**Plasma treatment arm for hire**

**Who and why**
- A rental firm hires out surface-treatment cells for weeks at a time. Its customers clean and activate plastic and metal parts before bonding or painting.
- Crews change often, crashes happen, and units are hosed down between hires.

**Product**
- A six-axis jointed arm that carries a rotating and a fixed atmospheric plasma head.
- 300 a year.

**Performance**
- 7 kg at the flange, heads included; 927 mm reach to the wrist centre.
- Wrist loads: 17 N m in forearm roll and in bend, 10 N m in flange roll.
- Main axes 280°/s or faster, wrist axes 500°/s or faster; swivel ±150° or more.
- Repeats within ±0.1 mm.
- Treats top and side faces. The rotating head covers a lane at least 30 mm wide, 15 mm above the work.

**Limits**
- At most 50 kg with heads, for a two-person lift.
- Foot within 220 × 320 mm, socket included, lines excluded.
- Arm sealed to IP65.

**Fits to**
- Four M10 bolts on a 160 mm square.
- Tool flange to ISO 9409-1-31.5-4-M5.
- Existing controller: 200 V, 1 kVA.
- Existing plasma generator: strikes at up to 10 kV, burns at 2 kV and 0.5 A. Air at 2 bar, 40 l/min for each head.

**Hard use**
- If control fails, the machine itself must stop a full-speed swivel with full load.
- Axis zeros are restored on site without a measuring machine.
- The supply that keeps the axis positions is changed with the arm bolted down.

**Maker**
- A builder of special machines. The volume doesn't justify hard tooling for metal parts, and fitters assemble by hand on benches.

## Design

**What the joints must carry**

1. **Worst pose: arm level and outstretched.** A wrist moment of 17 N m puts the 7 kg at 17 / (7 × 9.81) = 0.248 m from the bend axis.
   - Shoulder (L): payload 7 × 9.81 × 1.135 m = 78 N m. The links beyond it, estimated at 18.7 kg about 0.5 m out, add 92. Total 170 N m.
   - Elbow (U): about 70 N m in the same way.
   - Swivel (S) lifts nothing; it accelerates and crashes.

**Layout: where the motors and lines go**

2. **Links of 40, 445, 40 and 440 mm.** Reach is 40 + 445 + √(440² + 40²) = 927 mm.

3. **A lower arm on one side only.** The shoulder motor's cover ends 185 mm left of centre. A two-sided arm would have to straddle 226 mm. One arm on the right needs about 80 mm, and the motor stays accessible. In return, one crossed roller bearing takes all tilting. At S's peak of 216 N m it sees 2 × 216 / 0.085 = 5.1 kN, against 29.5 kN static.

4. **Swivel motor beside its axis.** A motor under the reducer would be simpler but would close the bore. A belt of 48 to 30 teeth leaves a 31 mm way for the harness, the L motor's lead and its encoder lead.

5. **Bend (B) and flange-roll (T) motors in the forearm.** Each is 100 mm long, so neither fits across the 70 mm gap at the wrist. Behind the elbow, they would need two shafts, one inside the other, through the roll axis's 14 mm clear bore; four leads pass it more easily. So they lie across the fork's bay, with a belt down each cheek. T continues through a cross shaft and mitre gears.

6. **Plasma lines outside.** The main conduit is Ø28.5 and can't share the 31 mm bore. Outside, it also keeps high voltage away from the encoder wires. It slides in two rings and has a service loop beside the base.

**Joints without play**

7. **Strain wave reducers.** A planetary gearbox with 3 arcmin of play would move the wrist 0.8 mm at full reach. The mitre gears' play is divided by T's ratio of 30.

| Axis | Motor | Total ratio | Needed, N m | Rated, N m | Speed, °/s |
|---|---|---|---|---|---|
| S | 400 W | 80 | acceleration | 54 | 375 |
| L | 750 W | 100 | 170 | 191 | 315 |
| U | 400 W | 80 | 70 | 81 | 410 |
| R (forearm roll) | 150 W | 72 | 17 | 19 | 550 |
| B | 150 W | 72 | 17 | 26 | 550 |
| T | 150 W | 38.4 | 10 | 12 | 1000 |

   L's rating, for example, is 2.39 × 0.8 × 100 = 191 N m. Its wave generator turns at 5,250 rpm and runs in oil. U's turns at 5,467 rpm, against 5,600 allowed in grease.

8. **Pins carry torque in L and U.** Oil and grease make friction uncertain. Four Ø6 dowels on a 65 mm circle take L's 333 N m peak into the arm: 333 / (4 × 0.0325) = 2.56 kN each, 91 MPa of shear. In U's flexspline three Ø5 dowels take 137 / (3 × 0.013) = 3.5 kN each, 179 MPa. Slotted spring pins hold the circular splines, because they give where the bought holes and ours don't quite meet.

**Castings that stay stiff**

9. **Sand-cast A356 links, aged to T6.** The lower arm is a closed box, which can't be milled from one solid block. Its walls are 6 mm. An inner wall closes the section, because the outer cover sits on a soft gasket and adds little stiffness. Sand casting asks for draft (mostly 1° to 3°), 2.5 mm of stock on machined faces and core openings.

**Crashes and resets**

10. **A swivel stop that bends.** A tapered pin of annealed stainless steel, Ø15.5 at its root, stands 92 mm from the axis. It should absorb about 380 J, against some 355 J in the outstretched arm; both are estimates still to be tested. The pin is then unscrewed and renewed. L and U meet urethane-faced bolts 2° past their ranges.

11. **Zeros from a gauge.** Each joint has a reamed Ø4 hole on either link, except that T's gauge uses the flange's dowel. A two-pin gauge finds the zero. Battery, board and socket sit on one rear plate that tips back on slack leads.

**Two heads, one set of insides**

12. **The rotating head makes the wide lane.** Its outlet leans 25°. At 15 mm from the work the jet's centre draws a circle of 2 × 28 × tan 25° = 26 mm; the 4 mm outlet brings that to about 30. The barrel turns at 4,200 × 10.6 / 15.6 = 2,850 rpm. A Hall sensor proves rotation before ignition.

13. **Arc where it is wanted.** The Ø5 copper pin stands in a Ø8 throat, so the gap is 1.5 mm. An alumina liner surrounds the live parts further up. Both heads share pin, swirl insert, ceramics and cap, so they share spares.

**Making, at 300 a year**
- Castings: twelve patterns. One fork cover serves both sides.
- Hubs, shafts, adapters, nozzles and barrel: turned.
- Tool plate, carrier, walls and clamps: milled.
- Sheet plates: laser-cut, with any threads tapped in jigs. One plate serves three 150 W motors.
- Gaskets: die-cut from 1 mm nitrile and squeezed by a fifth.
- Lower arm and both hubs: dowel holes reamed while bolted together.
- Bought: servos with brakes and encoders, reducers, bearings, belts, seals, ceramics, glands.

**Assembly and service**
1. Hang the S motor loose, loop its belt, lower the reducer into the loop, then tension and tighten.
2. Lead the harness and L's leads up the bore while fitting the floor and connector plates, stop pin, turret plate and turret.
3. Build L from bearing to motor, then bolt on the lower arm.
4. Build the elbow with U and R on the bench and bolt it to the arm. Add forearm tube and fork.
5. Slide in the wrist body, then fit the B reducer, T reducer, cross shaft, motors and belts.
6. Thread the harness on through the arm before its plug housings go on. Close split glands and covers, fill the reducers and set zeros.
7. Fit the tool, plug in the plasma lines and slide the head cover on past them.

**Check against the brief**
- Payload and reach: 927 mm met, 7 kg not yet shown. L has 12% in hand on estimated link masses; the weight of the outside lines comes off that. Links and lines must be weighed and L's 170 N m worked out again before release.
- Wrist loads: met, 19, 26 and 12 N m against 17, 17 and 10.
- Speeds: met; the slowest main axis does 315°/s against 280, the slowest wrist axis 550°/s against 500.
- Swivel: met for the axis, ±170°. That the plasma conduit follows is to be tested: it needs an estimated 1,840 of its 1,900 mm.
- Repeatability: to be tested.
- Top and side faces: met for tops and for sides that face the arm. With the forearm rising 19°, as drawn, they need B at −109° and −19°. But the lines limit R to ±60° and B and T to −120° to +45°, so access to other sides must still be worked out.
- Lane: about 30 mm by geometry, to be tested.
- Mass: met, 40.5 kg with tool, of 50.
- Foot: met, 198 × 271 mm with socket, of 220 × 320.
- Mounting and flange: met. Four Ø12 holes on a 160 mm square take M10; the flange has four M5 threads and a Ø5 dowel on 31.5 mm.
- Supply: to be tested. The motors' ratings add up to 2 kW, so the cycle's average must stay under 1 kVA.
- Generator and air: to be tested. Three Ø2 swirl holes pass the air at about 71 m/s, since the open Ø4 outlet leaves the jet near atmospheric pressure. The buyer must still say whether the generator can feed the spin motor 24 V, 1 A and wait for the Hall sensor.
- IP65: to be tested. The U motor stands outside the castings, so it and its plugs must be ordered to IP65. Before the heads can be hosed down, the 0.2 mm gap between the rotating head's cover and its wall must be sealed and both outlets capped.
- Runaway swivel: missed if the motor still pushes; with the drive cut, to be tested. The energy margin is about 25 J. A motor that still pushes with 216 N m while the pin bends over by an estimated 22 mm adds 216 × 0.022 / 0.092 = 52 J, which is more than that. The pin's force may reach an estimated 27 kN, or 27 × 0.092 = 2.5 kN m. The shoulder bearing's static limit is 29.5 × 0.085 / 2 = 1.25 kN m. The swivel reducer's bearing is loaded sideways by the same blow. After such a crash both bearings and their screws need inspection and perhaps renewal, as well as the pin. The model still has this pin. Before release the pin must be replaced by a stop that yields at a lower, steadier force over a longer way, which may cost S some of its range beyond ±150°. The side load on the swivel reducer's bearing must then be worked out, and a full-speed swivel stopped with the motor pushing.
- Zeros and battery: battery met by the tipping plate. The zeros have their gauge holes, but the gauge isn't in the model yet and must be drawn. For T's zero the tool plate must come off first, as it hides the flange's dowel.
- Volume: met by these processes, without hard tooling for metal parts.
- Accepted trade-off: a lower arm and its two hubs are replaced as one set.
- Harness life: open. The harness loop at the elbow bends on an estimated 45 mm, under four times the cable's diameter; flexing cables usually ask for about 7.5 times, here 90 mm. The loop must be widened, and then its life has to be tested.

design.py (build123d, millimetres) builds the pieces and their assembly, and ends with product, the parts list, where each made piece names the folder of its shop programs. Part 1 of 6:

FILE: design.py
"""Six-axis jointed arm (7 kg, 927 mm) with a rotating and a fixed atmospheric plasma head."""

import math
from bisect import bisect
from functools import cache
from itertools import accumulate
from typing import NamedTuple

from build123d import *


# In every link X points forward, Y to the robot's left and Z up, with the lower arm upright and the forearm level.
# The axes are S (swivel), L (shoulder), U (elbow), R (forearm roll), B (wrist bend) and T (flange roll).


def level(z, way=1, x=0, y=0):
    """A face that looks up (way 1) or down; its u is X."""
    return Plane((x, y, z), x_dir=(1, 0, 0), z_dir=(0, 0, way))


def across(y, way, x=0, z=0):
    """A face that looks left (way 1) or right; its u is X, its v is -way * Z."""
    return Plane((x, y, z), x_dir=(1, 0, 0), z_dir=(0, way, 0))


def along(x, way, y=0, z=0):
    """A face that looks forward (way 1) or back; its u is Y, its v is way * Z."""
    return Plane((x, y, z), x_dir=(0, 1, 0), z_dir=(way, 0, 0))


def radial(axis, angle, r, z):
    """A face that looks away from the normal of axis, r from it and z along it."""
    return Plane(axis.location * Rot(0, 0, angle) * along(r, 1, 0, z).location)


def leaning(r, angle):
    """X and Z of a place that leans forward by angle from straight above an axis."""
    return r * math.sin(math.radians(angle)), r * math.cos(math.radians(angle))


def ring(circle, count, start=0.0):
    """Spots on a bolt circle."""
    return [(circle / 2 * math.cos(a), circle / 2 * math.sin(a)) for a in (math.radians(start + 360 * k / count) for k in range(count))]


def corners(u, v):
    return [(u, v), (-u, v), (-u, -v), (u, -v)]


def flipped(spots):
    """The same spots seen from the other side."""
    return [(u, -v) for u, v in spots]


PITCH = {3: 0.5, 4: 0.7, 5: 0.8, 6: 1, 8: 1, 12: 1.5, 16: 1.5, 18: 1, 20: 1.5, 28: 1.5}  # from M8 up the threads are fine
CLEAR = {3: 3.4, 4: 4.5, 5: 5.5, 6: 6.6}
HEAD = {3: 5.5, 4: 7, 5: 8.5, 6: 10}
SINK = {3: 6, 4: 8, 5: 9.5, 6: 11}
KEY_FLATS = {3: 2.5, 4: 3, 5: 4, 6: 5}
RUN_OUT = 2.5  # pitches of core hole under a blind thread
LEAD = 0.5  # lead-in chamfer of seats and spigots
FIT, WIDE_FIT = 0.03, 0.1  # a spigot's clearance in its seat; the same over 60 mm
PRESS, SMALL_PRESS = 0.01, 0.005  # interference of a ball bearing's inner ring; the same under 20 mm
DOWEL_SLIP = 0.03  # the reamer's oversize in fork and head wall, which slip on over pressed dowels
FLOAT = 0.2  # end play of an outer ring, which slides in its H7 seat
PLASTIC_PRESS, BARB = 0.08, 0.3
GASKET, GASKET_GAP, GASKET_WIDE, GASKET_WEB = 1, 0.8, 4, 3.2  # nitrile sheet of 40 Shore A, free and squeezed by a fifth, which takes 1.5 kN a screw at most
SEAL_WASHER = 1
PORT, PORT_DEEP, PORT_WAY, PORT_PLUG, PORT_SUNK = 8, 11, 5, 8, 0.8  # for a taper plug DIN 906 M8 x 1
GAUGE, GAUGE_DEEP, GAUGE_ANGLE = 4, 4, 30  # each joint has a reamed hole on either link; a gauge with two pins enters both at the joint's zero


class Cut(NamedTuple):
    """Round features in a face whose normal points out of the metal."""

    kind: str  # drill (through), pilot (blind), reamed pilot (to the drill's point), tap (blind), tap through, ream, sink (flat bottom), bore, seat (H7 with a lead-in)
    at: Plane
    d: float
    depth: float
    spots: list = [(0, 0)]


def port(at, wall):
    """The thread for a taper plug, and the way on through a wall."""
    return [Cut("tap", at, PORT, PORT_DEEP), Cut("drill", at, PORT_WAY, wall)] if wall > PORT_DEEP + RUN_OUT else [Cut("tap through", at, PORT, wall)]


def gauge_hole(at):
    return Cut("reamed pilot", at, GAUGE, GAUGE_DEEP)


class Key(NamedTuple):
    """A round-ended parallel key to DIN 6885, sunk in its shaft; way is the depth of the hub's keyway."""

    side: float
    length: float
    sunk: float
    way: float


class Servo(NamedTuple):
    name: str
    side: float
    circle: float
    screw: float
    pilot: float
    flange: float
    stator: float
    brake: float
    encoder: float
    shaft: float
    shaft_length: float
    torque: tuple  # rated and peak, N m
    grams: tuple  # stator, rotor, brake, encoder


class Hollow(NamedTuple):
    """A hollow strain wave unit: the flange seats on z = 0, the output looks up, the input end down."""

    name: str
    flange_d: float
    flange: float
    circle: float
    screw: float
    body_d: float
    depth: float
    output_z: float
    length: float
    bore: float
    shaft_d: float
    output_d: float
    output_circle: float
    input_d: float
    input_circle: float
    input_screw: float
    grams: tuple  # housing, output, input shaft

    @property
    def input_z(self):
        return self.output_z + 1 - self.length


class Cup(NamedTuple):
    """A strain wave cup set with its crossed roller bearing and seal; z runs from the bearing's outer face to the motor."""

    name: str
    ratio: int
    spline_d: float
    spline: float
    circle: float
    screw: float
    teeth_d: float
    cup: float
    boss_d: float
    boss: float
    boss_bore: float
    boss_circle: float
    boss_screw: float
    boss_holes: int
    hub_d: float
    hub_rise: float
    grams: tuple  # circular spline, flexspline, wave generator
    bearing_name: str
    bearing_bore: float
    bearing_d: float
    rollers_d: float
    inner_circle: float
    outer_circle: float
    bearing_grams: tuple
    seal_d: float
    seal: float
    flange_d: float
    servo: Servo

    @property
    def boss_dowels(self):
        """Every third hole in the flexspline's boss takes a dowel, the others a screw."""
        return ring(self.boss_circle, self.boss_holes)[::3]

    @property
    def boss_screws(self):
        return [spot for spot in ring(self.boss_circle, self.boss_holes) if spot not in self.boss_dowels]

    @property
    def boss_z(self):
        return ROLLER_WIDTH + 3 * CUP_GAP + self.seal

    @property
    def seat_z(self):
        return self.boss_z + self.cup

    @property
    def adapter(self):
        return self.hub_rise + SERVO_COLLAR

    @property
    def motor_z(self):
        return self.seat_z + self.spline + self.adapter


class Unit(NamedTuple):
    """A closed strain wave unit with its own input shaft; z runs from the output face to the input."""

    name: str
    outside: list  # the housing's outline, radius and z
    rollers_z: float
    teeth_d: float
    teeth_z: float
    shaft_end: float
    output_circle: float
    dowel_angle: float
    holes: list
    grams: tuple  # housing, output with flexspline, wave generator with shaft


class Belt(NamedTuple):
    """A round-tooth belt from a driven pulley at the origin to a motor pulley on +x."""

    pitch: float
    width: float
    teeth: int
    driven: int
    driver: int

    @property
    def radii(self):
        return [n * self.pitch / (2 * math.pi) for n in (self.driven, self.driver)]

    @property
    def centres(self):
        r1, r2 = self.radii
        straight = self.pitch * self.teeth - math.pi * (r1 + r2)
        return (straight + math.sqrt(straight**2 - 8 * (r1 - r2) ** 2)) / 4

    @property
    def slant(self):
        return math.asin((self.radii[0] - self.radii[1]) / self.centres)

    @property
    def phases(self):
        """The angles at which the two pulleys stand, so that a groove takes a tooth."""
        run, top = self.centres * math.cos(self.slant), math.pi / 2 - self.slant
        return math.degrees(top + self.pitch / 2 / self.radii[0]), math.degrees(top - (self.pitch / 2 - run) % self.pitch / self.radii[1])


# ---- Axes and pose
SHOULDER_X, SHOULDER_Z = 40, 330
LOWER_ARM = 445
ELBOW_RISE = 40
FOREARM = 440
FLANGE = 80
POSE_L, POSE_U = 26, 45
POSE_B = POSE_L - POSE_U - 90
RANGE = {"S": (-170, 170), "L": (-65, 145), "U": (-70, 190), "R": (-190, 190), "B": (-135, 135), "T": (-360, 360)}
SPEED = {"S": 375, "L": 315, "U": 410, "R": 550, "B": 550, "T": 1000}
PAYLOAD, WRIST_MOMENT = 7, {"R": 17, "B": 17, "T": 10}  # kg with the tool; N m
DRAFT = 1.5
STOCK = 2.5  # left on a casting where it is machined; the foundry delivers the castings aged to T6

# ---- Servo motors with brake and absolute encoder
SERVO_750 = Servo("AC servo motor 200 V 750 W, 7000 rpm at most, 80 mm flange, 14 mm keyed shaft with oil seal, 24 V brake, absolute encoder", 80, 90, 6, 70, 8, 78, 38, 24, 14, 26, (2.39, 8.36), (1450, 600, 600, 150))
SERVO_400 = Servo("AC servo motor 200 V 400 W, 7000 rpm at most, 60 mm flange, keyed shaft with oil seal, 24 V brake, absolute encoder", 60, 70, 5, 50, 6, 62, 32, 24, 14, 26, (1.27, 4.46), (750, 330, 450, 120))
SERVO_150 = Servo("AC servo motor 200 V 150 W, 7000 rpm at most, 40 mm flange, keyed shaft, 24 V brake, absolute encoder", 40, 46, 4, 30, 5, 58, 24, 18, 8, 19, (0.477, 1.67), (340, 110, 200, 60))
SERVO_PILOT, SERVO_COLLAR = 2.5, 6
PLUG_HIGH, PLUG_WIDE, PLUG_LONG = 8, 12, 14
KEYS, KEY_Z = {14: Key(5, 16, 3, 2.3), 8: Key(2, 8, 1.2, 1)}, 16  # by shaft; the middle of the large key above the motor's face
SHAFT_END_TAP = Cut("tap", level(SERVO_400.shaft_length), 5, 10)

# ---- Reducers, all but that of T of the high-torque series, and output bearings
S_UNIT = Hollow("strain wave reducer, size 32 high-torque hollow-shaft unit with output spigot and two grease holes, ratio 50, mean load to 140 N m", 147, 11, 132, 5, 115, 32.5, 25, 65.5, 36, 44, 97, 72, 54, 45, 4, (3000, 900, 450))
R_UNIT = Hollow("strain wave reducer, size 17 high-torque hollow-shaft unit with output spigot, ratio 50, mean load to 34 N m", 84, 7, 74, 3, 64, 28.5, 20, 56.5, 19, 24, 54, 40, 32, 25.5, 3, (680, 200, 120))
HOLLOW_RATIO, HOLLOW_SCREWS, OUTPUT_PILOT = 50, 12, 2.5
L_CUP = Cup("strain wave reducer, size 32 high-torque cup set with keyed Oldham hub, bolt and dowel holes to order, ratio 100, mean load to 281 N m, 7000 rpm in oil", 100, 110, 14, 100, 5, 81.3, 23.8, 52, 7, 26, 40, 6, 12, 31.4, 6.2, (450, 180, 260),
            "sealed bolted crossed roller bearing 55 x 120 x 15, static 29.5 kN", 55, 120, 85, 65, 105, (631, 369), 72, 8, 76, SERVO_750)
U_CUP = Cup("strain wave reducer, size 25 high-torque cup set with keyed Oldham hub, bolt and dowel holes to order, ratio 80, mean load to 113 N m, 5600 rpm in grease", 80, 85, 10, 75, 4, 63.5, 21.8, 40, 5, 14, 26, 5, 9, 25.1, 5.2, (200, 85, 135),
            "sealed bolted crossed roller bearing 35 x 95 x 15, static 22.3 kN", 35, 95, 66, 45, 83, (390, 230), 52, 7, 56, SERVO_400)
ROLLER_WIDTH, ROLLER, RING_SINK, CUP_GAP, CUP_SCREWS = 15, 6, 0.4, 1.5, 8
HUB_FLANGE, HUB_PILOT, CLAMP_RING, GENERATOR_HUB = 5, 3, 3, 20.2
HUB_DOWELS, HUB_DOWEL_SHORT, HUB_FLOOR, CUP_PORT_Z, CUP_PORT_ANGLE, CUP_GAUGE_Z = 4, 0.2, 8, 37, 45, 22  # the dowels carry the joint's torque into the lower arm
SPLINE_DOWELS, SPLINE_DOWEL_SUNK, BOSS_DOWEL_SHORT = 4, 8, 0.5  # both splines are pinned too, so that no joint in the torque's way holds by friction in oil or grease
SPLINE_DOWEL_SHORT = 2  # a circular spline's pins are slotted spring pins, which give where its holes miss the casting's; they end this far under its face
O_RING, O_GROOVE_DEEP, O_GROOVE_WIDE, O_GROOVE_Z = 1.5, 1.15, 2, 2.5
WASHER_D, WASHER = 22, 3
UNIT_OUTPUT_D, UNIT_TEETH, WRIST_SHAFT = 42, 6, 8
UNIT_DOWEL, UNIT_DOWEL_LONG, UNIT_DOWEL_CIRCLE = 4, 8, 30  # two in each output carry its torque
UNIT_DOWEL_PRESS, UNIT_DOWEL_OUT = 0.02, 3.5  # they are pressed into wrist body and flange, and stand out less than the outputs' holes are deep
B_UNIT_D, B_UNIT_SEAT, B_UNIT_LENGTH, B_UNIT_CIRCLE, B_RATIO = 62, 10, 36.5, 56, 50
T_UNIT_D, T_FLANGE_D, T_UNIT_SEAT, T_UNIT_LENGTH, T_NOSE_D, T_UNIT_CIRCLE, T_RATIO = 52, 66, 20, 29, 22, 59, 30
B_UNIT = Unit("strain wave reducer, size 17 high-torque unit with keyed input shaft and crossed roller bearing, ratio 50, mean load to 34 N m",
              [(B_UNIT_D / 2, B_UNIT_SEAT, LEAD), (B_UNIT_D / 2, B_UNIT_LENGTH, LEAD)], 13.5, 43.2, 23, 47, 30, 0,
              [Cut("drill", level(B_UNIT_LENGTH), CLEAR[3], B_UNIT_LENGTH, ring(B_UNIT_CIRCLE, 8, 22.5)), Cut("sink", level(B_UNIT_LENGTH), 6.4, 3, ring(B_UNIT_CIRCLE, 8, 22.5))], (290, 140, 70))
T_UNIT = Unit("strain wave reducer, size 17 unit with keyed input shaft and crossed roller bearing, ratio 30, mean load to 12 N m",
              [(T_FLANGE_D / 2, 1, LEAD), (T_FLANGE_D / 2, T_UNIT_SEAT), (T_UNIT_D / 2, T_UNIT_SEAT), (T_UNIT_D / 2, T_UNIT_LENGTH, LEAD), (T_NOSE_D / 2, T_UNIT_LENGTH), (T_NOSE_D / 2, 49, LEAD)],
              4.5, 43.2, 17, 62.5, 13.5, 90, [Cut("drill", level(1, -1), CLEAR[3], T_UNIT_SEAT - 1, ring(T_UNIT_CIRCLE, 8, 22.5))], (330, 140, 70))

# ---- Belts, pulleys and mitre gears
S_BELT, R_BELT, B_BELT, T_BELT = Belt(5, 15, 67, 48, 30), Belt(3, 6, 54, 36, 25), Belt(3, 6, 157, 36, 25), Belt(3, 6, 115, 32, 25)
TOOTH = {3: (0.38, 2, 1.28), 5: (0.57, 3, 2.16)}  # by pitch: pitch line above the pulley, groove width, groove depth
PULLEY_WIDE = {3: 9, 5: 19}
PULLEY_FLANGE, PULLEY_RIM = 1, 1.8
SMALL_PULLEY_Z = 14  # middle of the belt above a 150 W motor's face
MITRE_TEETH, MITRE_MODULE, MITRE_FACE, MITRE_HUB, MITRE_BACK, MITRE_SCREW_Z, BACKLASH = 20, 1, 4.5, 16, 20, 16, 0.12

# ---- What the drives give at the joints, N m
SERVOS = {"S": SERVO_400, "L": SERVO_750, "U": SERVO_400, "R": SERVO_150, "B": SERVO_150, "T": SERVO_150}
BELTS = {"S": S_BELT, "R": R_BELT, "B": B_BELT, "T": T_BELT}
RATIO = {"S": HOLLOW_RATIO, "L": L_CUP.ratio, "U": U_CUP.ratio, "R": HOLLOW_RATIO, "B": B_RATIO, "T": T_RATIO}
REDUCER_EFFICIENCY, BELT_EFFICIENCY, MITRE_EFFICIENCY = 0.8, 0.95, 0.95
SEAL_DRAG = {"S": 0.85, "R": 0.27}  # what the sealed hollow shafts take of the motor's torque
MEAN_LOAD = {"S": 140, "L": 281, "U": 113, "R": 34, "B": 34, "T": 12}  # the most that each reducer bears for good
PEAK = {"S": 216, "L": 333, "U": 137, "R": 34, "B": 34, "T": 16}  # the amplifiers' limits, set under what motors, belts, reducers and dowels bear


def rated_torque(axis):
    belt = BELT_EFFICIENCY * BELTS[axis].driven / BELTS[axis].driver if axis in BELTS else 1
    given = SERVOS[axis].torque[0] * belt * (MITRE_EFFICIENCY if axis == "T" else 1)
    return round(min(min(given * REDUCER_EFFICIENCY, given - SEAL_DRAG.get(axis, 0)) * RATIO[axis], MEAN_LOAD[axis]), 1)


# ---- Base: a tapering body, round above and square below, with a connector box behind
BASE_TOP, BASE_WALL, BASE_DECK = 205, 5, 177
BASE_ROWS = [(5, 96, 5.5), (60, 91, 4.8), (110, 86, 3.8), (155, 82.5, 2.8), (185, 80.5, 2.2), (BASE_TOP + STOCK, 79, 2)]  # z, half width, fullness
FOOT, FOOT_HIGH, FOOT_PITCH, FOOT_HOLE, SCOOP, SCOOP_R = 198, 15, 160, 12, 65, 14
BOX_REAR, BOX_HALF, BOX_TOP, BOX_WALL = -140, 67, 172, 8
CHANNEL_HALF, CHANNEL_DEEP = 62, 7
FLOOR_X, FLOOR_HALF, FLOOR_RIM, FLOOR = (-112, 74), 51, 10, 3
WINDOW_HALF, WINDOW_Z, REAR_RIM, REAR_PLATE = 45, (24, 156), 12, 4
S_SEAT, S_FLANGE_TURN = BASE_TOP - S_UNIT.flange, 4
S_MOTOR_X, S_MOTOR_Z, S_PLATE = -S_BELT.centres, 132.5, 5
S_BELT_Z = S_MOTOR_Z + SERVO_COLLAR + PULLEY_WIDE[5] / 2
S_PLATE_SIZE, S_PLATE_SPOTS, SLOT_PLAY = (66, 98), corners(20, 42), 3
LEDGE_Y, LEDGE_Z, LEDGE, BOSS_D = 36, 141, 9, 14
STOP_X, STOP_Z, STOP_SEAT_D, STOP_PIN_BOSS_D = -92, 179, 29, 54
STOP_ROOF_X, STOP_ROOF_R = (-126, -50), 72  # round the pin the box's roof is as deep as the stud, from wall to wall and up into the deck
STOP_PIN_D, STOP_PIN_TIP, STOP_PIN_HIGH, STOP_PIN_SCREW, STOP_PIN_STUD = 15.5, 8, 30, 16, 18
STOP_COLLAR_D, STOP_COLLAR, STOP_FLATS = 27, 5, 24
PAD_D, PAD, PAD_SCREW, PAD_STUD, PAD_KEY, STOP_BOSS_D = 16, 7, 12, 16, 6, 22  # the stopper bolts of L and U, with urethane round their heads
COUPLING_AT, COUPLING_Z = (-113, -35), BOX_TOP + 4
CLAMP_SPOTS, CLAMP_PAD_D, RING_SPOTS, RING_PAD_D = [(20, 0), (-20, 0)], 50, [(22.5, 0), (-22.5, 0)], 55  # for the conduit's junctions, and for its rings
GREASE_ANGLE, GREASE_PORTS = 18, [(187, 78.5), (168, 80.5)]  # height, radius of the spot face: the reducer's grease inlet, and the port for the leak test
GREASE_Z, EXHAUST_ANGLE, EXHAUST_R, BASE_GAUGE_R = GREASE_PORTS[0][0], 109, 82, 80.5  # the old grease leaves on the left
BASE_FLANGE_TAPS = Cut("tap through", level(S_SEAT), S_UNIT.screw, S_SEAT - BASE_DECK, ring(S_UNIT.circle, HOLLOW_SCREWS, S_FLANGE_TURN))
BASE_STOP_TAP = Cut("tap through", level(STOP_Z, 1, STOP_X), STOP_PIN_SCREW, STOP_PIN_STUD)
BASE_COUPLING_TAPS = Cut("tap", level(COUPLING_Z, 1, *COUPLING_AT), 4, 10.5, CLAMP_SPOTS)
BASE_FLOOR_TAPS = Cut("tap through", level(CHANNEL_DEEP, -1), 4, FOOT_HIGH - CHANNEL_DEEP, [(x, way * (FLOOR_HALF + FLOOR_RIM / 2)) for x in (-90, -19, 52) for way in (1, -1)]
                      + [(x + way * FLOOR_RIM / 2, 0) for x, way in zip(FLOOR_X, (-1, 1))])
BASE_REAR_TAPS = Cut("tap through", along(BOX_REAR, -1, 0, sum(WINDOW_Z) / 2), 4, BOX_WALL, corners(WINDOW_HALF + REAR_RIM / 2, 52) + ring(2 * WINDOW_HALF + REAR_RIM, 2)
                     + ring(WINDOW_Z[1] - WINDOW_Z[0] + REAR_RIM, 2, 90))
BASE_MOTOR_TAPS = Cut("tap through", level(S_MOTOR_Z + S_PLATE, -1, S_MOTOR_X), 5, LEDGE_Z + LEDGE - S_MOTOR_Z - S_PLATE, S_PLATE_SPOTS)
BASE_PORTS = [Cut("tap", radial(level(0), GREASE_ANGLE, r, z), PORT, 9.6) for z, r in GREASE_PORTS]
BASE_PORT_FACES = [Cut("sink", tap.at.offset(6), 13, 6) for tap in BASE_PORTS]
BASE_PORT_WAYS = [Cut("drill", tap.at, PORT_WAY, 22) for tap in BASE_PORTS]
BASE_EXHAUST, BASE_GAUGE = port(radial(level(0), EXHAUST_ANGLE, EXHAUST_R, GREASE_Z), EXHAUST_R - S_UNIT.body_d / 2 + 1), gauge_hole(across(BASE_GAUGE_R, 1, 0, GREASE_Z))
S_GREASE_HOLES = [Cut("drill", radial(level(0), angle - S_FLANGE_TURN, S_UNIT.body_d / 2, GREASE_Z - S_SEAT), PORT_WAY, 16) for angle in (GREASE_ANGLE, EXHAUST_ANGLE)]
BASE_RECESS, BASE_SEAT = Cut("bore", level(BASE_TOP), S_UNIT.flange_d + 1, S_UNIT.flange), Cut("seat", level(S_SEAT), S_UNIT.body_d, S_SEAT - BASE_DECK + 1)
FOOT_HOLES = Cut("drill", level(0, -1), FOOT_HOLE, FOOT_HIGH, corners(FOOT_PITCH / 2, FOOT_PITCH / 2))
FOOT_FACES = Cut("sink", level(FOOT_HIGH + 1), 21, 2.5, FOOT_HOLES.spots)
BASE_CUTS = [BASE_RECESS, BASE_SEAT, BASE_FLANGE_TAPS, BASE_STOP_TAP, BASE_COUPLING_TAPS, FOOT_HOLES, FOOT_FACES, BASE_FLOOR_TAPS, BASE_REAR_TAPS, BASE_MOTOR_TAPS, *BASE_PORT_FACES, *BASE_PORTS, *BASE_PORT_WAYS,
             *BASE_EXHAUST, BASE_GAUGE]

# ---- What the base holds
# Socket, board and battery are all on the connector plate. Their leads have slack for it to tip back about its lower edge, so the battery is changed while the arm stays bolted down.
SOCKET_SIZE, SOCKET_BODY, SOCKET_Z, SOCKET_SPOTS = (82, 43), (62, 34), 45, corners(35, 16)
SOCKET_HIGH, SOCKET_INSIDE, SOCKET_FLANGE = 27, 14, 4
BATTERY_SIZE, BATTERY_Z, BATTERY_SPOTS, EARS = (54, 30, 16), 139, [(32, 0), (-32, 0)], 2
SADDLE_AT, SADDLE_SPOTS, SADDLE_WIDE, SADDLE_WALL, SADDLE_GRIP = (22, -33), [(0, 12), (0, -12)], 14, 2, 0.6  # it takes the harness's twist off the socket
BOARD_SIZE, BOARD_Z, BOARD_SPOTS, BOARD, BOARD_CORNER, STANDOFF, STUD = (46, 84), 99, corners(19, 38), 1.6, 2, 6, 4
BOARD_PLUGS = {"J1": (-16, -8), "J2": (16, -27), "J3": (-16, 22), "J4": (16, 25), "J5": (16, 2), "J6": (16, -15)}  # controller, battery, S, L, arm, fresh battery
EARTH_SPOT, LUG_D, LUG, LUG_LONG = (-14, -21), 8, 2, 16
FLOOR_Z = CHANNEL_DEEP - GASKET_GAP - FLOOR
FLOOR_SADDLE_TAPS = Cut("tap through", level(FLOOR, 1, *SADDLE_AT), 3, FLOOR, SADDLE_SPOTS)
FLOOR_CUTS = [Cut("drill", level(FLOOR), CLEAR[4], FLOOR, BASE_FLOOR_TAPS.spots), FLOOR_SADDLE_TAPS]
REAR_SOCKET_TAPS = Cut("tap through", level(REAR_PLATE, 1, 0, sum(WINDOW_Z) / 2 - SOCKET_Z), 4, REAR_PLATE, SOCKET_SPOTS)
REAR_BATTERY_TAPS = Cut("tap through", level(0, -1, 0, sum(WINDOW_Z) / 2 - BATTERY_Z), 3, REAR_PLATE, BATTERY_SPOTS)
REAR_BOARD_TAPS = Cut("tap through", Plane((0, sum(WINDOW_Z) / 2 - BOARD_Z, 0), (0, -1, 0), (0, 0, -1)), 3, REAR_PLATE, BOARD_SPOTS)
REAR_EARTH_TAP = Cut("tap through", level(0, -1), 4, REAR_PLATE, [EARTH_SPOT])
REAR_CUTS = [Cut("drill", level(REAR_PLATE), CLEAR[4], REAR_PLATE, BASE_REAR_TAPS.spots), REAR_SOCKET_TAPS, REAR_BATTERY_TAPS, REAR_BOARD_TAPS, REAR_EARTH_TAP]
S_PLATE_TAPS = Cut("tap through", level(0, -1), SERVO_400.screw, S_PLATE, ring(SERVO_400.circle, 4, 45))
HOLLOW_PULLEY_PILOT = 2.5
S_PULLEY_LONG, S_PULLEY_WEB = 15, 7.5  # from the input end
R_PULLEY_LONG, R_PULLEY_COLLAR_D, R_PULLEY_COLLAR = 12, 37, 2

# ---- Turret: a round skirt, two shelves and a dome that carries the shoulder's barrel
SKIRT_Z, SHELF_Z, DOME_HALF, TURRET_WALL, BARREL_R = BASE_TOP + 1, 248, 39, 5.5, 65
TURRET_ROWS = [(SKIRT_Z - STOCK, -79, 79, 79, 2), (248, -79, 79, 79, 2), (270, -78, 79, 78, 2.1), (295, -73, 80, 74, 2.4), (325, -61, 80, 68, 2.8), (351, -42, 78, 62, 3.2), (372, -18, 72, 56, 3.5), (385, 8, 62, 50, 3.5)]  # z, back, front, half width, fullness
L_BEARING_Y, MOTOR_PAD_Y = -41, 42
STOP_LUG, STOP_FINGER = [(66, 211), (97, 211), (97, 224), (93, 232), (66, 234)], [(83, 201), (97, 201), (97, 220), (83, 220)]
STOP_LUG_PLAN, FINGER_HALF = [(98, 10.5), (60, 40)], 9.5  # from above, the lug is a wedge that spreads the stop's blow into the skirt
REAR_LUG, LUG_HALF = [(-70, 210), (-70, 222), (-92, 221), (-92, 211)], 6
SKIRT_PAD, SKIRT_PAD_Z, SKIRT_PAD_Y, SKIRT_PAD_SPOTS = (42, 16), 235, 80.5, [(12.5, 0), (-12.5, 0)]
TURRET_PLATE_D, TURRET_PLATE, TURRET_PLATE_Z = 142, 12, S_SEAT + S_UNIT.output_z
TURRET_SEAT = TURRET_PLATE_Z + TURRET_PLATE
TURRET_SPOTS = [spot for spot in ring(124, 12) if abs(spot[1]) > 50]
TURRET_DOWEL, TURRET_SCREW_Z = [ring(124, 24)[7]], 241
SLEEVE_WALL, SLEEVE_GAP, SLEEVE_COLLAR, SHAFT_ROOM, S_SLEEVE_LONG, R_SLEEVE_LONG = 1.5, 1, 2, 2, 95, 86.5  # both sleeves run out past the pulleys and their screws' heads
GLAND_BOSS_D, TURRET_GLAND_X, TURRET_GLAND_Z = 32, -81, 284
L_STOP_R, L_STOP_Y, L_STOP_LUG, L_STOP_AHEAD, L_LUG_Y = 76, -40, (-30, 4), 14, -41.5  # the arm's lug, by the lean of its ends, meets a stopper bolt 2 degrees past each end of the range
TURRET_PLUG_ANGLE, TURRET_PLUG_R, TURRET_PLUG_Z, TURRET_GAUGE_Z = 198, 79.5, 267, 215  # the plug for the leak test
MOTOR_PAD_R, MOTOR_PAD_TAIL, MOTOR_PAD_TAIL_R, LEAD_HOLE_AT, LEAD_HOLE = 64, (-76, -30), 22, (-71.5, -25), 20
MOTOR_COVER_SPOTS = [(59.5, 0), (0, 59.5), (0, -59.5), (-92.5, -33)]
MOTOR_COVER_OUTLINE = [(50, 0, 3), (49.5, 24, 3), (44.5, 43, 3), (26, 49.5, 3), (0, 50, 3), (-26, 49.5, 3), (-46, 41, 3), (-64, 21, 4), (-79, -1, 5), (-87, -23, 6), (-80, -42, 5), (-58, -49.5, 3),
                       (-28, -50, 3), (0, -50, 3), (26, -49.5, 3), (44.5, -43, 3), (49.5, -24, 3)]  # X, Z, how far the wall leans in
MOTOR_COVER_HIGH, MOTOR_COVER_FLANGE, MOTOR_COVER_SEAT, MOTOR_COVER_R, COVER_WALL = 142, 6.5, 5, 9, 3.6


def cup_cuts(cup, at, far):
    """The seats of a cup joint in its casting. at: the bearing's outer face, looking toward the motor; far: the casting's other face."""
    back = lambda z: Plane(at.offset(z).origin, at.x_dir, -at.z_dir)
    return {
        "bearing": Cut("seat", back(0), cup.bearing_d, ROLLER_WIDTH),
        "relief": Cut("bore", back(ROLLER_WIDTH), cup.rollers_d + ROLLER + 1, CUP_GAP),
        "seal": Cut("seat", back(ROLLER_WIDTH + CUP_GAP), cup.seal_d, cup.seal),
        "lip": Cut("bore", back(ROLLER_WIDTH + CUP_GAP + cup.seal), cup.seal_d - 5, CUP_GAP + 0.5),
        "bearing taps": Cut("tap", back(ROLLER_WIDTH), cup.screw, 12, ring(cup.outer_circle, CUP_SCREWS)),
        "spline": Cut("seat", at.offset(far), cup.spline_d, far - cup.seat_z),
        "cup": Cut("bore", at.offset(cup.seat_z), round(cup.teeth_d + 3), cup.cup + CUP_GAP),
        "spline taps": Cut("tap", at.offset(cup.seat_z), cup.screw, 10, ring(cup.circle, CUP_SCREWS, 22.5)),
        "spline dowels": Cut("pilot", at.offset(cup.seat_z), cup.screw, SPLINE_DOWEL_SUNK, ring(cup.circle, SPLINE_DOWELS))}


def cup_side_cuts(cup, at, r):
    """The outlet of a cup joint's room, low at the front, and the gauge hole; r is the casting's radius there."""
    return [*port(radial(at, CUP_PORT_ANGLE, r, CUP_PORT_Z), r - cup.teeth_d / 2), gauge_hole(radial(at, GAUGE_ANGLE, r, CUP_GAUGE_Z))]


L_AXIS = across(L_BEARING_Y, 1, SHOULDER_X, SHOULDER_Z)
L_CUTS = cup_cuts(L_CUP, L_AXIS, MOTOR_PAD_Y - L_BEARING_Y)
MOTOR_PAD = across(MOTOR_PAD_Y, 1, SHOULDER_X, SHOULDER_Z)
TURRET_COVER_TAPS = Cut("tap", MOTOR_PAD, 4, 9, flipped(MOTOR_COVER_SPOTS[:3]))
TURRET_TAIL_TAP = Cut("tap", MOTOR_PAD, 4, 9, flipped(MOTOR_COVER_SPOTS[3:]))
TURRET_GLAND = Cut("tap through", along(TURRET_GLAND_X, -1, 0, TURRET_GLAND_Z), 20, 15)
TURRET_CUTS = [
    Cut("seat", level(SKIRT_Z, -1), TURRET_PLATE_D, TURRET_SEAT - SKIRT_Z), Cut("bore", level(TURRET_SEAT, -1), 84, 7),
    Cut("drill", level(TURRET_SEAT, -1), CLEAR[6], SHELF_Z - TURRET_SEAT, TURRET_SPOTS), Cut("ream", level(TURRET_SEAT, -1), 6, 9, flipped(TURRET_DOWEL)),
    Cut("sink", level(SHELF_Z + 2), 16, SHELF_Z + 2 - TURRET_SCREW_Z, TURRET_SPOTS), *L_CUTS.values(), TURRET_COVER_TAPS, TURRET_TAIL_TAP,
    Cut("drill", MOTOR_PAD, LEAD_HOLE, 11, flipped([LEAD_HOLE_AT])), TURRET_GLAND, *[Cut("tap", across(way * SKIRT_PAD_Y, way, 0, SKIRT_PAD_Z), 4, 5, SKIRT_PAD_SPOTS) for way in (1, -1)]]
TURRET_STOP_TAPS = Cut("tap", across(L_STOP_Y, -1, SHOULDER_X, SHOULDER_Z), PAD_SCREW, PAD_STUD + 2.5, [leaning(L_STOP_R, end + lug + way * L_STOP_AHEAD) for end, lug, way in zip(RANGE["L"], L_STOP_LUG, (-1, 1))])
TURRET_STOP_PADS = Cut("sink", TURRET_STOP_TAPS.at.offset(20), STOP_BOSS_D + 1, 20, TURRET_STOP_TAPS.spots)
L_SIDE_CUTS, TURRET_PORT = cup_side_cuts(L_CUP, L_AXIS, BARREL_R + 0.5), port(radial(level(0), TURRET_PLUG_ANGLE, TURRET_PLUG_R, TURRET_PLUG_Z), 9)
TURRET_SIDE_CUTS = [*L_SIDE_CUTS, *TURRET_PORT, gauge_hole(across(TURRET_ROWS[0][3], 1, 0, TURRET_GAUGE_Z))]
TURRET_PLATE_TAPS = Cut("tap through", level(TURRET_PLATE), 6, TURRET_PLATE + OUTPUT_PILOT, TURRET_SPOTS)
TURRET_PLATE_CUTS = [Cut("drill", level(TURRET_PLATE), CLEAR[5], TURRET_PLATE, ring(S_UNIT.output_circle, HOLLOW_SCREWS)), TURRET_PLATE_TAPS, Cut("ream", level(TURRET_PLATE), 6, 8, TURRET_DOWEL)]
MOTOR_COVER_CUTS = [Cut("drill", level(0, -1), CLEAR[4], MOTOR_COVER_FLANGE, MOTOR_COVER_SPOTS), Cut("sink", level(MOTOR_COVER_HIGH), 14, MOTOR_COVER_HIGH - MOTOR_COVER_SEAT, flipped(MOTOR_COVER_SPOTS))]

# ---- Lower arm: bowed backward, on the robot's right only, its foot swept inward; a crowned cover closes it
ARM_SEAM, ARM_WALL, ARM_FOOT_R, ARM_HEAD_R = -94, 6, 64, 55
ARM_ROWS = [(-ARM_FOOT_R, -65, 63, -46, -109), (25, -75, 60, -46, -112), (45, -80, 50, -48, -114), (65, -83, 37, -52, -116), (90, -84, 22, -57, -118), (120, -84, 13, -60, -119), (160, -84, 10, -60, -119),
            (250, -84, 11, -60, -119), (295, -82, 15, -60, -119), (335, -78, 22, -60, -119), (372, -70, 35, -60, -119), (405, -62, 48, -60, -118), (LOWER_ARM + ARM_HEAD_R, -55, 55, -60, -116)]  # z, back, front, inner face, crown
U_BEARING_Y, HUB_GAP, L_WEB, U_WEB, L_HUB_R, U_HUB_R = -51, 1.5, 10, 9, 58, 49
ARM_SPOTS = [(-48, 428), (37, 401), (-68, 338), (5, 285), (-74, 168), (1, 168), (39, 45), (-56, -1)]
SCREW_BOSS_R, COVER_SEAT = 5.5, 6
ARM_BOX_Y, ARM_BOX_RIM = (-93, -87.5), 2  # under the cover, a wall closes the section from end to end but for a round way to each hub's screws
FRONT_PAD, FRONT_PAD_AT, FRONT_PAD_SLANT, FRONT_PAD_Y = 20, (27, 349), 18, -68
ARM_GLANDS, ARM_GLAND_Y = [(-89, 105), (-80, 362)], -77
U_STOP_R, U_STOP_ANGLE, U_STOP_TURN, U_STOP_Y = 66, 33, 16, -59.5  # the two stopper bolts stand either side of a line that is turned backward
GUARD_X, GUARD_Z, GUARD_LOW_Z, GUARD_Y = -35, 300, 150, -121
ARM_COVER_TAPS = Cut("tap", across(ARM_SEAM, -1), 4, 9, ARM_SPOTS)
ARM_GLAND_TAPS = [Cut("tap through", along(x, -1, ARM_GLAND_Y, z), 20, 26) for x, z in ARM_GLANDS]
ARM_STOP_TAPS = Cut("tap", across(U_STOP_Y, 1, 0, LOWER_ARM), PAD_SCREW, PAD_STUD + 2.5, [leaning(U_STOP_R, way * U_STOP_ANGLE - U_STOP_TURN) for way in (1, -1)])
ARM_HUBS = [(L_CUP, 0, L_BEARING_Y, L_WEB, L_HUB_R), (U_CUP, LOWER_ARM, U_BEARING_Y, U_WEB, U_HUB_R)]
ARM_CUTS = [ARM_COVER_TAPS, *ARM_GLAND_TAPS, ARM_STOP_TAPS, *[cut for cup, z, y, web, _ in ARM_HUBS for cut in (
    Cut("seat", across(y - HUB_GAP, 1, 0, z), cup.flange_d, HUB_FLANGE - HUB_GAP),
    Cut("drill", across(y - HUB_FLANGE, 1, 0, z), CLEAR[cup.screw], web + 2, ring(cup.inner_circle, CUP_SCREWS)),
    Cut("sink", across(y - HUB_FLANGE - web - 3, -1, 0, z), SINK[cup.screw], 3, ring(cup.inner_circle, CUP_SCREWS)))]]
ARM_DOWELS = [Cut("ream", across(y - HUB_FLANGE, 1, 0, z), cup.screw + 1, web + 2, ring(cup.inner_circle, HUB_DOWELS, 22.5)) for cup, z, y, web, _ in ARM_HUBS]
ARM_INLETS = [Cut("drill", across(y - HUB_FLANGE, 1, 0, z), 12, web + 2) for _, z, y, web, _ in ARM_HUBS]  # the ways to the plugs in the hubs
ARM_GAUGES = [gauge_hole(radial(across(y, 1, 0, z), GAUGE_ANGLE, r + 0.3, -HUB_GAP - GAUGE)) for _, z, y, _, r in ARM_HUBS]
GUARD_TOP_TAPS = Cut("tap through", across(GUARD_Y, -1, GUARD_X, GUARD_Z), 4, 14, RING_SPOTS)
GUARD_LOW_TAP = Cut("tap through", across(GUARD_Y, -1, GUARD_X, GUARD_LOW_Z), 4, 14)
ARM_COVER_CUTS = [Cut("drill", across(ARM_SEAM, 1), CLEAR[4], COVER_SEAT + 1, flipped(ARM_SPOTS)), Cut("sink", across(GUARD_Y, -1), SINK[4], ARM_SEAM - GUARD_Y - COVER_SEAT, ARM_SPOTS), GUARD_TOP_TAPS, GUARD_LOW_TAP]
GUARD, GUARD_HALF, GUARD_END, GUARD_FLANGE, GUARD_BEND = 2, 30, 14, (24, 13), 2  # conduit guard, with a flange that tapers downward
CLAMP_BORE, CLAMP_R, CLAMP_Z, CLAMP_FOOT, CLAMP_HALF, CLAMP_WIDE = 32, 18.5, 21, 6, 27.5, 16  # a ring in which the conduit slides
GROMMET_WALL, GROMMET_LIP = 1.5, 1.5
COUPLING_SIZE, JUNCTION_EARS = (32, 40, 38), 4

# ---- Elbow housing, with a slanted seam to its rear cover
ELBOW_ROWS = [(-101, -18, 38, 22, 3), (-96, -32, 53, 31, 3.3), (-82, -42, 73, 40, 3.8), (-63, -48, 94, 46, 4.5), (-47, -52, 103, 49, 5), (0, -46, 104, 49.5, 5), (25, -32, 104, 49.5, 5),
              (45, -14, 103, 49.5, 4.5), (62, -8, 101, 49.5, 3.8), (77.5, -7, 97, 48.5, 3)]  # x, bottom, top, half width, fullness; the roof runs on over the R belt to the nose
ELBOW_WALL, ELBOW_RING_R, ELBOW_RIGHT, MOTOR_BAY_R, ELBOW_FRONT, ELBOW_FRONT_WALL, ELBOW_ROOM_Z = 4.5, 53, 15, 46, 75, 7, 18
SEAM_X, SEAM_SLANT = -58, 6
ELBOW_SEAM = Plane(Pos(SEAM_X, 0, 0) * Rot(0, SEAM_SLANT, 0) * along(0, -1).location)
NOSE_D, R_SEAT = 85, 103.5
R_MOTOR_X, R_MOTOR_Z = 47, ELBOW_RISE + R_BELT.centres
SIDE_PAD, SIDE_PAD_AT, SIDE_RIB, SIDE_RIB_AT = (42, 26), (-20, 73), (26, 13), (36, 82)
U_LUG_D, U_LUG_Y = 18, -57.5
TOP_PAD_X, TOP_PAD_Z = -12, 109
LEAD_GLAND_SPOT, LEAD_GLAND_Y = (-12, 73), 51.5
ELBOW_SIDE, BELT_PORT_Z, R_GAUGE_X = 49.5, 57, (71.5, 127.5)  # through the port the R belt is plucked to set its tension
ELBOW_COVER_SPOTS = [(35, -40), (-35, -40), (26, 30), (-26, 30)]
ELBOW_GLAND_HIGH, ELBOW_BLOCK_V = 47, -2
# The harness ends in five plugs of six poles at 4.2 mm pitch: one for phases, earth and brake of each of U, R, B and T, and one for their encoders. Their crimped contacts take the housings once they are through the last M20 hole.
# The block leads them to a power socket and an encoder socket for each motor
BLOCK_SIZE, BLOCK_SPOTS, BLOCK_BANK, BLOCK_PLUG, ENCODER_PLUG, PLUG_OUT = (49, 28, 10), [(28, 0), (-28, 0)], (10, 25), (14, 10), (8, 6), 8
BLOCK_INLETS = [(-15.5, 6), (0, 6), (15.5, 6), (-8, -6), (8, -6)]
BLOCK_OUTLETS, BLOCK_TIERS = {"R": -18, "B": -6, "T": 6, "U": 18}, (8.5, 20.5)
MOTOR_PLATE, MOTOR_PLATE_SPOTS = 4, corners(10, 29)  # one plate for the three 150 W motors
MOTOR_PLATE_OUTLINE = [(20, 20), (15, 34), (-15, 34), (-20, 20), (-20, -20), (-15, -34), (15, -34), (20, -20)]
MOTOR_PLATE_TAPS = Cut("tap through", level(0, -1), SERVO_150.screw, MOTOR_PLATE, ring(SERVO_150.circle, 2, 45))
U_AXIS = across(U_BEARING_Y, 1)
U_CUTS = cup_cuts(U_CUP, U_AXIS, ELBOW_RIGHT - U_BEARING_Y)
ELBOW_FLANGE_TAPS = Cut("tap", along(R_SEAT, 1, 0, ELBOW_RISE), R_UNIT.screw, 8, ring(R_UNIT.circle, HOLLOW_SCREWS))
ELBOW_MOTOR_TAPS = Cut("tap", along(R_MOTOR_X + MOTOR_PLATE, -1, 0, R_MOTOR_Z), 4, 9, [(v, u) for u, v in MOTOR_PLATE_SPOTS])
ELBOW_COVER_TAPS = Cut("tap", ELBOW_SEAM, 4, 9, ELBOW_COVER_SPOTS)
ELBOW_BLOCK_TAPS = Cut("tap", ELBOW_SEAM, 3, 7, [(u, ELBOW_BLOCK_V) for u, _ in BLOCK_SPOTS])
ELBOW_CLAMP_TAPS = Cut("tap", Plane((TOP_PAD_X, 0, TOP_PAD_Z), (0, 1, 0), (0, 0, 1)), 4, 7.2, RING_SPOTS)
ELBOW_GLAND_TAPS = Cut("tap through", across(LEAD_GLAND_Y, 1), 20, 12, flipped([LEAD_GLAND_SPOT]))
ELBOW_CUTS = [*U_CUTS.values(), Cut("seat", along(R_SEAT, 1, 0, ELBOW_RISE), R_UNIT.body_d, R_SEAT - ELBOW_FRONT + ELBOW_FRONT_WALL + 0.5), ELBOW_FLANGE_TAPS, ELBOW_MOTOR_TAPS, ELBOW_COVER_TAPS, ELBOW_BLOCK_TAPS, ELBOW_CLAMP_TAPS, ELBOW_GLAND_TAPS]
U_SIDE_CUTS, BELT_PORT = cup_side_cuts(U_CUP, U_AXIS, ELBOW_RING_R + 0.2), port(across(ELBOW_SIDE, 1, R_MOTOR_X + SMALL_PULLEY_Z, BELT_PORT_Z), 7)
ELBOW_SIDE_CUTS = [*U_SIDE_CUTS, *BELT_PORT, gauge_hole(across(ELBOW_SIDE, 1, R_GAUGE_X[0], ELBOW_RISE))]
ELBOW_COVER_GLAND = Cut("tap through", level(ELBOW_GLAND_HIGH), 20, 13, [(0, ELBOW_BLOCK_V)])
ELBOW_COVER_SEAT = 12
ELBOW_COVER_CUTS = [Cut("drill", level(0, -1), CLEAR[4], ELBOW_COVER_SEAT + 1, flipped(ELBOW_COVER_SPOTS)), Cut("sink", level(ELBOW_GLAND_HIGH), SINK[4], ELBOW_GLAND_HIGH - ELBOW_COVER_SEAT, ELBOW_COVER_SPOTS), ELBOW_COVER_GLAND]

# ---- Forearm: a tube that laps the elbow's nose, then a fork with a motor bay and two side covers
TUBE_D, TUBE_X, TUBE_SKIRT_D, TUBE_WEB, TUBE_ROOM_D, TUBE_MOUTH, TUBE_RING = 94, (ELBOW_FRONT + 1, 176), 87, 8, 82, 50, 13
R_OUTPUT_X = R_SEAT + R_UNIT.output_z
TUBE_SEAM_X, TUBE_SEAM, TUBE_SCREW_X, FORK_TOP_X, FORK_TOP_Z = 101, (0.8, 0.4), 92.5, (184, 257), 48  # a screw closes the labyrinth's grease hole; two on the fork keep threads for the user's lines
FORK_SPOTS, FORK_DOWEL, FORK_FLANGE, FORK_SPIGOT, FORK_BORE, FORK_SEAT_D = corners(8.5, 30.5), [(33, 0)], 10, 3, 44, 76  # screws and key pass straight through the hatch, to a back-faced seat
FORK_HALF_OUTLINE = [(481, 0), (477, 18), (465, 33), (446, 41), (410, 43), (375, 46.5), (345, 49), (290, 49), (235, 48.5), (190, 48.5), (165, 48), (150, 30)]  # X, Z
FORK_SIDE, FORK_CROWN, FORK_FLARE_X, FORK_FLARE_R = 46, 3, 245, 68
GAP_X, GAP_HALF, B_HUB_Y, B_HUB_R = 358, 35, 21, 35.5
BAY_HALF, BAY_HIGH, BAY_R, BAY_WALL, BAY_WINDOW_X, BAY_WINDOW_HALF = 40, 42, 12, 6, (214, 338), 23.5
HATCH, HATCH_PLATE, HATCH_SPOTS, HATCH_THICK, HATCH_SEAT_R = (31, 76), (50, 90), corners(20, 30) + ring(40, 2), 3, 9
B_GAUGE_AT, WRIST_GAUGE_AT = (400, -40.5, 42), (20, -10)
B_OUTPUT_Y = 18
B_MOTOR_X, T_MOTOR_X = FOREARM - B_BELT.centres, FOREARM - T_BELT.centres
WRIST_BELT_Y = FORK_SIDE + SMALL_PULLEY_Z
SUPPORT_BEARING, SUPPORT_Y = (50, 65, 7), -44
SPLITTER_X, SPLITTER_Z = 312, 53

FORK_COVER_HALF_OUTLINE = [(478, 0, 15), (474.5, 16.5, 15), (463, 30.5, 15), (445, 38, 15), (410, 40, 16), (375, 43.5, 19), (345, 46, 21), (290, 46, 21), (247, 45, 21), (217, 37.5, 22), (197, 24, 24), (191, 0, 30)]  # X, Z, width of the flank
FORK_COVER_HIGH, FORK_COVER_SPOTS = 23.5, [(200, 0), (332, 39), (332, -39), (416, 32), (416, -32)]
OVAL, OVAL_X, OVAL_SPOTS = (34, 15), (215, 400), [(0, 10.5), (0, -10.5)]
TUBE_TAPS = Cut("tap through", level(TUBE_X[1] - R_OUTPUT_X), 6, TUBE_RING, FORK_SPOTS)
TUBE_CUTS = [Cut("drill", level(TUBE_WEB), CLEAR[3], TUBE_WEB, ring(R_UNIT.output_circle, HOLLOW_SCREWS)), TUBE_TAPS, Cut("ream", level(TUBE_X[1] - R_OUTPUT_X), 5, 7, FORK_DOWEL)]
TUBE_GREASE_TAP = Cut("tap through", across(TUBE_D / 2, 1, 0, TUBE_SCREW_X - R_OUTPUT_X), 4, (TUBE_D - TUBE_SKIRT_D) / 2 + 0.2)
TUBE_SIDE_CUTS = [TUBE_GREASE_TAP, gauge_hole(along(TUBE_D / 2, 1, 0, R_GAUGE_X[1] - R_OUTPUT_X))]
B_UNIT_TAPS = Cut("tap through", across(B_OUTPUT_Y + B_UNIT_SEAT, 1, FOREARM), 3, B_OUTPUT_Y + B_UNIT_SEAT - B_HUB_Y, B_UNIT.holes[0].spots)
FORK_MOTOR_TAPS = {way: Cut("tap through", across(way * FORK_SIDE, way, x), 4, FORK_SIDE - BAY_HALF + 0.5, MOTOR_PLATE_SPOTS) for way, x in ((1, B_MOTOR_X), (-1, T_MOTOR_X))}
FORK_COVER_TAPS = {way: Cut("tap", across(way * FORK_SIDE, way), 4, 7, FORK_COVER_SPOTS) for way in (1, -1)}
FORK_HATCH_TAPS = Cut("tap through", along(GAP_X, 1), 3, BAY_WALL, HATCH_SPOTS)
FORK_TOP_TAPS = Cut("tap", level(FORK_TOP_Z), 4, 7.2, [(x, 0) for x in FORK_TOP_X])
FORK_TOP_FACES, FORK_GAUGE = Cut("sink", level(FORK_TOP_Z + 2), 9, 2, FORK_TOP_TAPS.spots), gauge_hole(level(B_GAUGE_AT[2], 1, *B_GAUGE_AT[:2]))
FORK_WAY = Cut("bore", along(TUBE_X[1] - FORK_SPIGOT, -1), FORK_BORE, FORK_SPIGOT + FORK_FLANGE + STOCK)
FORK_SEAT = Cut("bore", along(TUBE_X[1] + FORK_FLANGE + STOCK, 1), FORK_SEAT_D, STOCK)
FORK_SPLITTER_TAPS = Cut("tap", Plane((SPLITTER_X, 0, SPLITTER_Z), (0, 1, 0), (0, 0, 1)), 4, 7.2, CLAMP_SPOTS)
FORK_CUTS = [
    Cut("drill", along(TUBE_X[1], -1), CLEAR[6], FORK_FLANGE + 1, FORK_SPOTS), Cut("ream", along(TUBE_X[1], -1), 5 + DOWEL_SLIP, 7, FORK_DOWEL),
    Cut("seat", across(FORK_SIDE, 1, FOREARM), B_UNIT_D, FORK_SIDE - B_OUTPUT_Y - B_UNIT_SEAT), Cut("bore", B_UNIT_TAPS.at, UNIT_OUTPUT_D + 3, B_UNIT_TAPS.depth + 0.5), B_UNIT_TAPS,
    Cut("seat", across(-FORK_SIDE, -1, FOREARM), SUPPORT_BEARING[1], FORK_SIDE + SUPPORT_Y + SUPPORT_BEARING[2] + FLOAT), Cut("bore", across(SUPPORT_Y + SUPPORT_BEARING[2], -1, FOREARM), SUPPORT_BEARING[1] - 4, 2.5),
    *FORK_MOTOR_TAPS.values(), *FORK_COVER_TAPS.values(), FORK_HATCH_TAPS, FORK_SPLITTER_TAPS, FORK_WAY, FORK_SEAT, FORK_TOP_FACES, FORK_TOP_TAPS, FORK_GAUGE]
FORK_COVER_CUTS = [Cut("drill", level(0, -1), CLEAR[4], COVER_SEAT + 1, FORK_COVER_SPOTS), Cut("sink", level(FORK_COVER_HIGH + 1), SINK[4], FORK_COVER_HIGH + 1 - COVER_SEAT, FORK_COVER_SPOTS),
                   *[Cut("pilot", level(FORK_COVER_HIGH + 1, 1, x), 2.5, 2, OVAL_SPOTS) for x in OVAL_X]]
FORK_COVER_RELIEF = Cut("bore", level(0, -1, FOREARM), B_UNIT_D + 4, 9.5)  # milled, so that the raw inside clears the B reducer in every casting

# ---- Wrist; X runs from the B axis to the flange
WRIST_R, WRIST_Y, WRIST_BLOCK_X, WRIST_NECK_X, WRIST_D = 31, (-33, B_OUTPUT_Y + 1.5), 48, 37.5, 66
WRIST_ROOM_D, WRIST_WEB, T_OUTPUT_X = 37, 4.5, 70
TRUNNION_CIRCLE, TRUNNION_COLLAR_D, TRUNNION_COLLAR, TRUNNION_NOSE_D = 44, 53, 3, 24
CROSS_BEARING, BEARING_FLANGE, CROSS_COLLAR_D, CROSS_Y = (8, 16, 5), (18, 1.1), 10, (7.6, 65)
GEAR_SHIM = 0.5  # it sets the backlash and leads the gear's thrust into the bearing
TRUNNION_Y = (MITRE_BACK + GEAR_SHIM + BEARING_FLANGE[1], -SUPPORT_Y + TRUNNION_COLLAR)
WRIST_TRUNNION_TAPS = Cut("tap", across(WRIST_Y[0], -1), 3, 7, ring(TRUNNION_CIRCLE, 4, 45))
WRIST_UNIT_TAPS = Cut("tap", along(T_OUTPUT_X - T_UNIT_SEAT, 1), 3, 8, ring(T_UNIT_CIRCLE, 8, 22.5))
WRIST_CUTS = [
    Cut("seat", across(WRIST_Y[0], -1), WRIST_ROOM_D, B_OUTPUT_Y - WRIST_WEB - WRIST_Y[0]), WRIST_TRUNNION_TAPS,
    Cut("seat", across(WRIST_Y[1], 1), UNIT_OUTPUT_D, WRIST_Y[1] - B_OUTPUT_Y), Cut("drill", across(B_OUTPUT_Y, 1), CLEAR[3], WRIST_WEB, ring(B_UNIT.output_circle, 6, 30)),
    Cut("seat", WRIST_UNIT_TAPS.at, T_UNIT_D, T_UNIT_LENGTH - T_UNIT_SEAT + 0.5), Cut("bore", along(T_OUTPUT_X - T_UNIT_LENGTH - 0.5, 1), T_NOSE_D + 3, 28), WRIST_UNIT_TAPS]
WRIST_DOWELS = Cut("ream", across(B_OUTPUT_Y, 1), UNIT_DOWEL - UNIT_DOWEL_PRESS, WRIST_WEB + 0.5, ring(UNIT_DOWEL_CIRCLE, 2, B_UNIT.dowel_angle))
WRIST_PORT = port(along(-WRIST_R, -1), WRIST_R - WRIST_ROOM_D / 2 + 1)  # for the grease of the mitre gears
WRIST_SIDE_CUTS = [*WRIST_PORT, gauge_hole(level(WRIST_R, 1, *WRIST_GAUGE_AT))]  # the gauge for T goes from here to the flange's dowel
# Tool flange to ISO 9409-1-31.5-4-M5
ISO_D, ISO_RECESS_D, ISO_RECESS, ISO_CIRCLE, ISO_DOWEL, FLANGE_PILOT_D, FLANGE_PILOT = 40, 20, 6, 31.5, 5, 8, 2
FLANGE_THICK = FLANGE - T_OUTPUT_X
FLANGE_TAPS = Cut("tap through", level(FLANGE_THICK), 5, FLANGE_THICK, ring(ISO_CIRCLE, 4, 45))
FLANGE_SINKS = Cut("sink", level(FLANGE_THICK - ISO_RECESS), SINK[3], 1.7, ring(T_UNIT.output_circle, 6, 30))  # the button heads lie under the floor of the recess, which stays clear for a tool's spigot
FLANGE_CUTS = [FLANGE_TAPS, Cut("ream", level(FLANGE_THICK), ISO_DOWEL, 7, [(ISO_CIRCLE / 2, 0)]), FLANGE_SINKS._replace(kind="drill", d=CLEAR[3], depth=FLANGE_THICK - ISO_RECESS), FLANGE_SINKS]
FLANGE_DOWELS = Cut("ream", level(0, -1), UNIT_DOWEL - UNIT_DOWEL_PRESS, UNIT_DOWEL_LONG - UNIT_DOWEL_OUT, ring(UNIT_DOWEL_CIRCLE, 2, T_UNIT.dowel_angle))

# ---- Tool; z is the height above the flange's face
TOOL_PLATE, TOOL_PLATE_Z = (70, 92), (-10, 2)
POST, POST_END, POST_CORE = 30, -142, 6.8  # 30 x 30 profile, slot 8
SLOT_MOUTH, SLOT_LIP, SLOT_WIDE, SLOT_SIDE, SLOT_DEEP = 8.2, 2.2, 16.5, 2.8, 9
NUT_WIDE, NUT_THICK, NUT_LONG = 15, 4.5, 16
BRACKET, BRACKET_WALL, BRACKET_LONG, BRACKET_HOLE = 30, 5, 28, 19
CARRIER_X, CARRIER_HALF, CARRIER_TOP, CARRIER_HIGH, CARRIER_SCREW_Z, CARRIER_TAP_X = (-30, 12), 32, -90, 105, (-12, -38), (-22, 3)
POST_PLAY, POST_CORNER, CARRIER_EYE, WALL_SCREW_Z, LINK_SCREW_Z = 0.2, 5.5, 14, -105, -142
TOOL_PLATE_TAPS = Cut("tap through", level(TOOL_PLATE_Z[0], -1), 6, TOOL_PLATE_Z[1] - TOOL_PLATE_Z[0], [(0, way * (POST / 2 + BRACKET_HOLE)) for way in (1, -1)])
TOOL_PLATE_CUTS = [Cut("seat", level(TOOL_PLATE_Z[1]), ISO_D, TOOL_PLATE_Z[1]), Cut("ream", level(0), ISO_DOWEL, 6, [(ISO_CIRCLE / 2, 0)]), Cut("drill", level(TOOL_PLATE_Z[0], -1), CLEAR[5], -TOOL_PLATE_Z[0], FLANGE_TAPS.spots),
                   Cut("sink", level(TOOL_PLATE_Z[0], -1), SINK[5], 5.5, FLANGE_TAPS.spots), TOOL_PLATE_TAPS]
TOOL_EARTH_TAP = Cut("tap", across(TOOL_PLATE[1] / 2, 1, -20, sum(TOOL_PLATE_Z) / 2), 4, 8)
BRACKET_CUTS = [Cut("drill", level(0, -1, 0, BRACKET_HOLE), CLEAR[6], BRACKET_WALL), Cut("drill", across(0, -1, 0, BRACKET_HOLE), CLEAR[6], BRACKET_WALL)]
CARRIER_TAPS = {way: Cut("tap", across(way * CARRIER_HALF, way, 0, z - CARRIER_TOP), 5, 11.5, [(x, 0) for x in CARRIER_TAP_X]) for way, z in ((-1, WALL_SCREW_Z), (1, LINK_SCREW_Z))}
CARRIER_SINKS = Cut("sink", along(CARRIER_X[0], -1), SINK[6], 6, [(0, -z) for z in CARRIER_SCREW_Z])
CARRIER_HOLLOW = Cut("bore", across(CARRIER_HALF, 1, sum(CARRIER_X) / 2, -76), 36, 2 * CARRIER_HALF + 0.5)  # it saves weight between head and link
CARRIER_CUTS = [CARRIER_SINKS._replace(kind="drill", d=CLEAR[6], depth=-POST / 2 - CARRIER_X[0]), CARRIER_SINKS, *CARRIER_TAPS.values(), CARRIER_HOLLOW,
                Cut("drill", along(CARRIER_X[1], 1, 0, CARRIER_HALF - CARRIER_HIGH), CARRIER_EYE, CARRIER_X[1] - CARRIER_X[0])]
# The jets of both heads have the same insides; z is the height above the electrode's tip.
# The tip stands in the nozzle's throat, 1.5 from its wall, and there the arc strikes at about 5 kV; the swirl blows it down to the outlet.
JET_D, JET_BORE, JET_LONG, JET_THREAD, JET_THREAD_LONG = 25, 16, 136, 18, 10
CAP_D, CAP_HIGH, CAP_BORE = 24.5, 16, 10
HOSE, CORE, JET_O_RING, JET_O_GAP, AIR_BAR = 10, 4, 1.5, 1.2, 2
AIR_BORE = 1.5  # the least that passes 40 l/min at that pressure
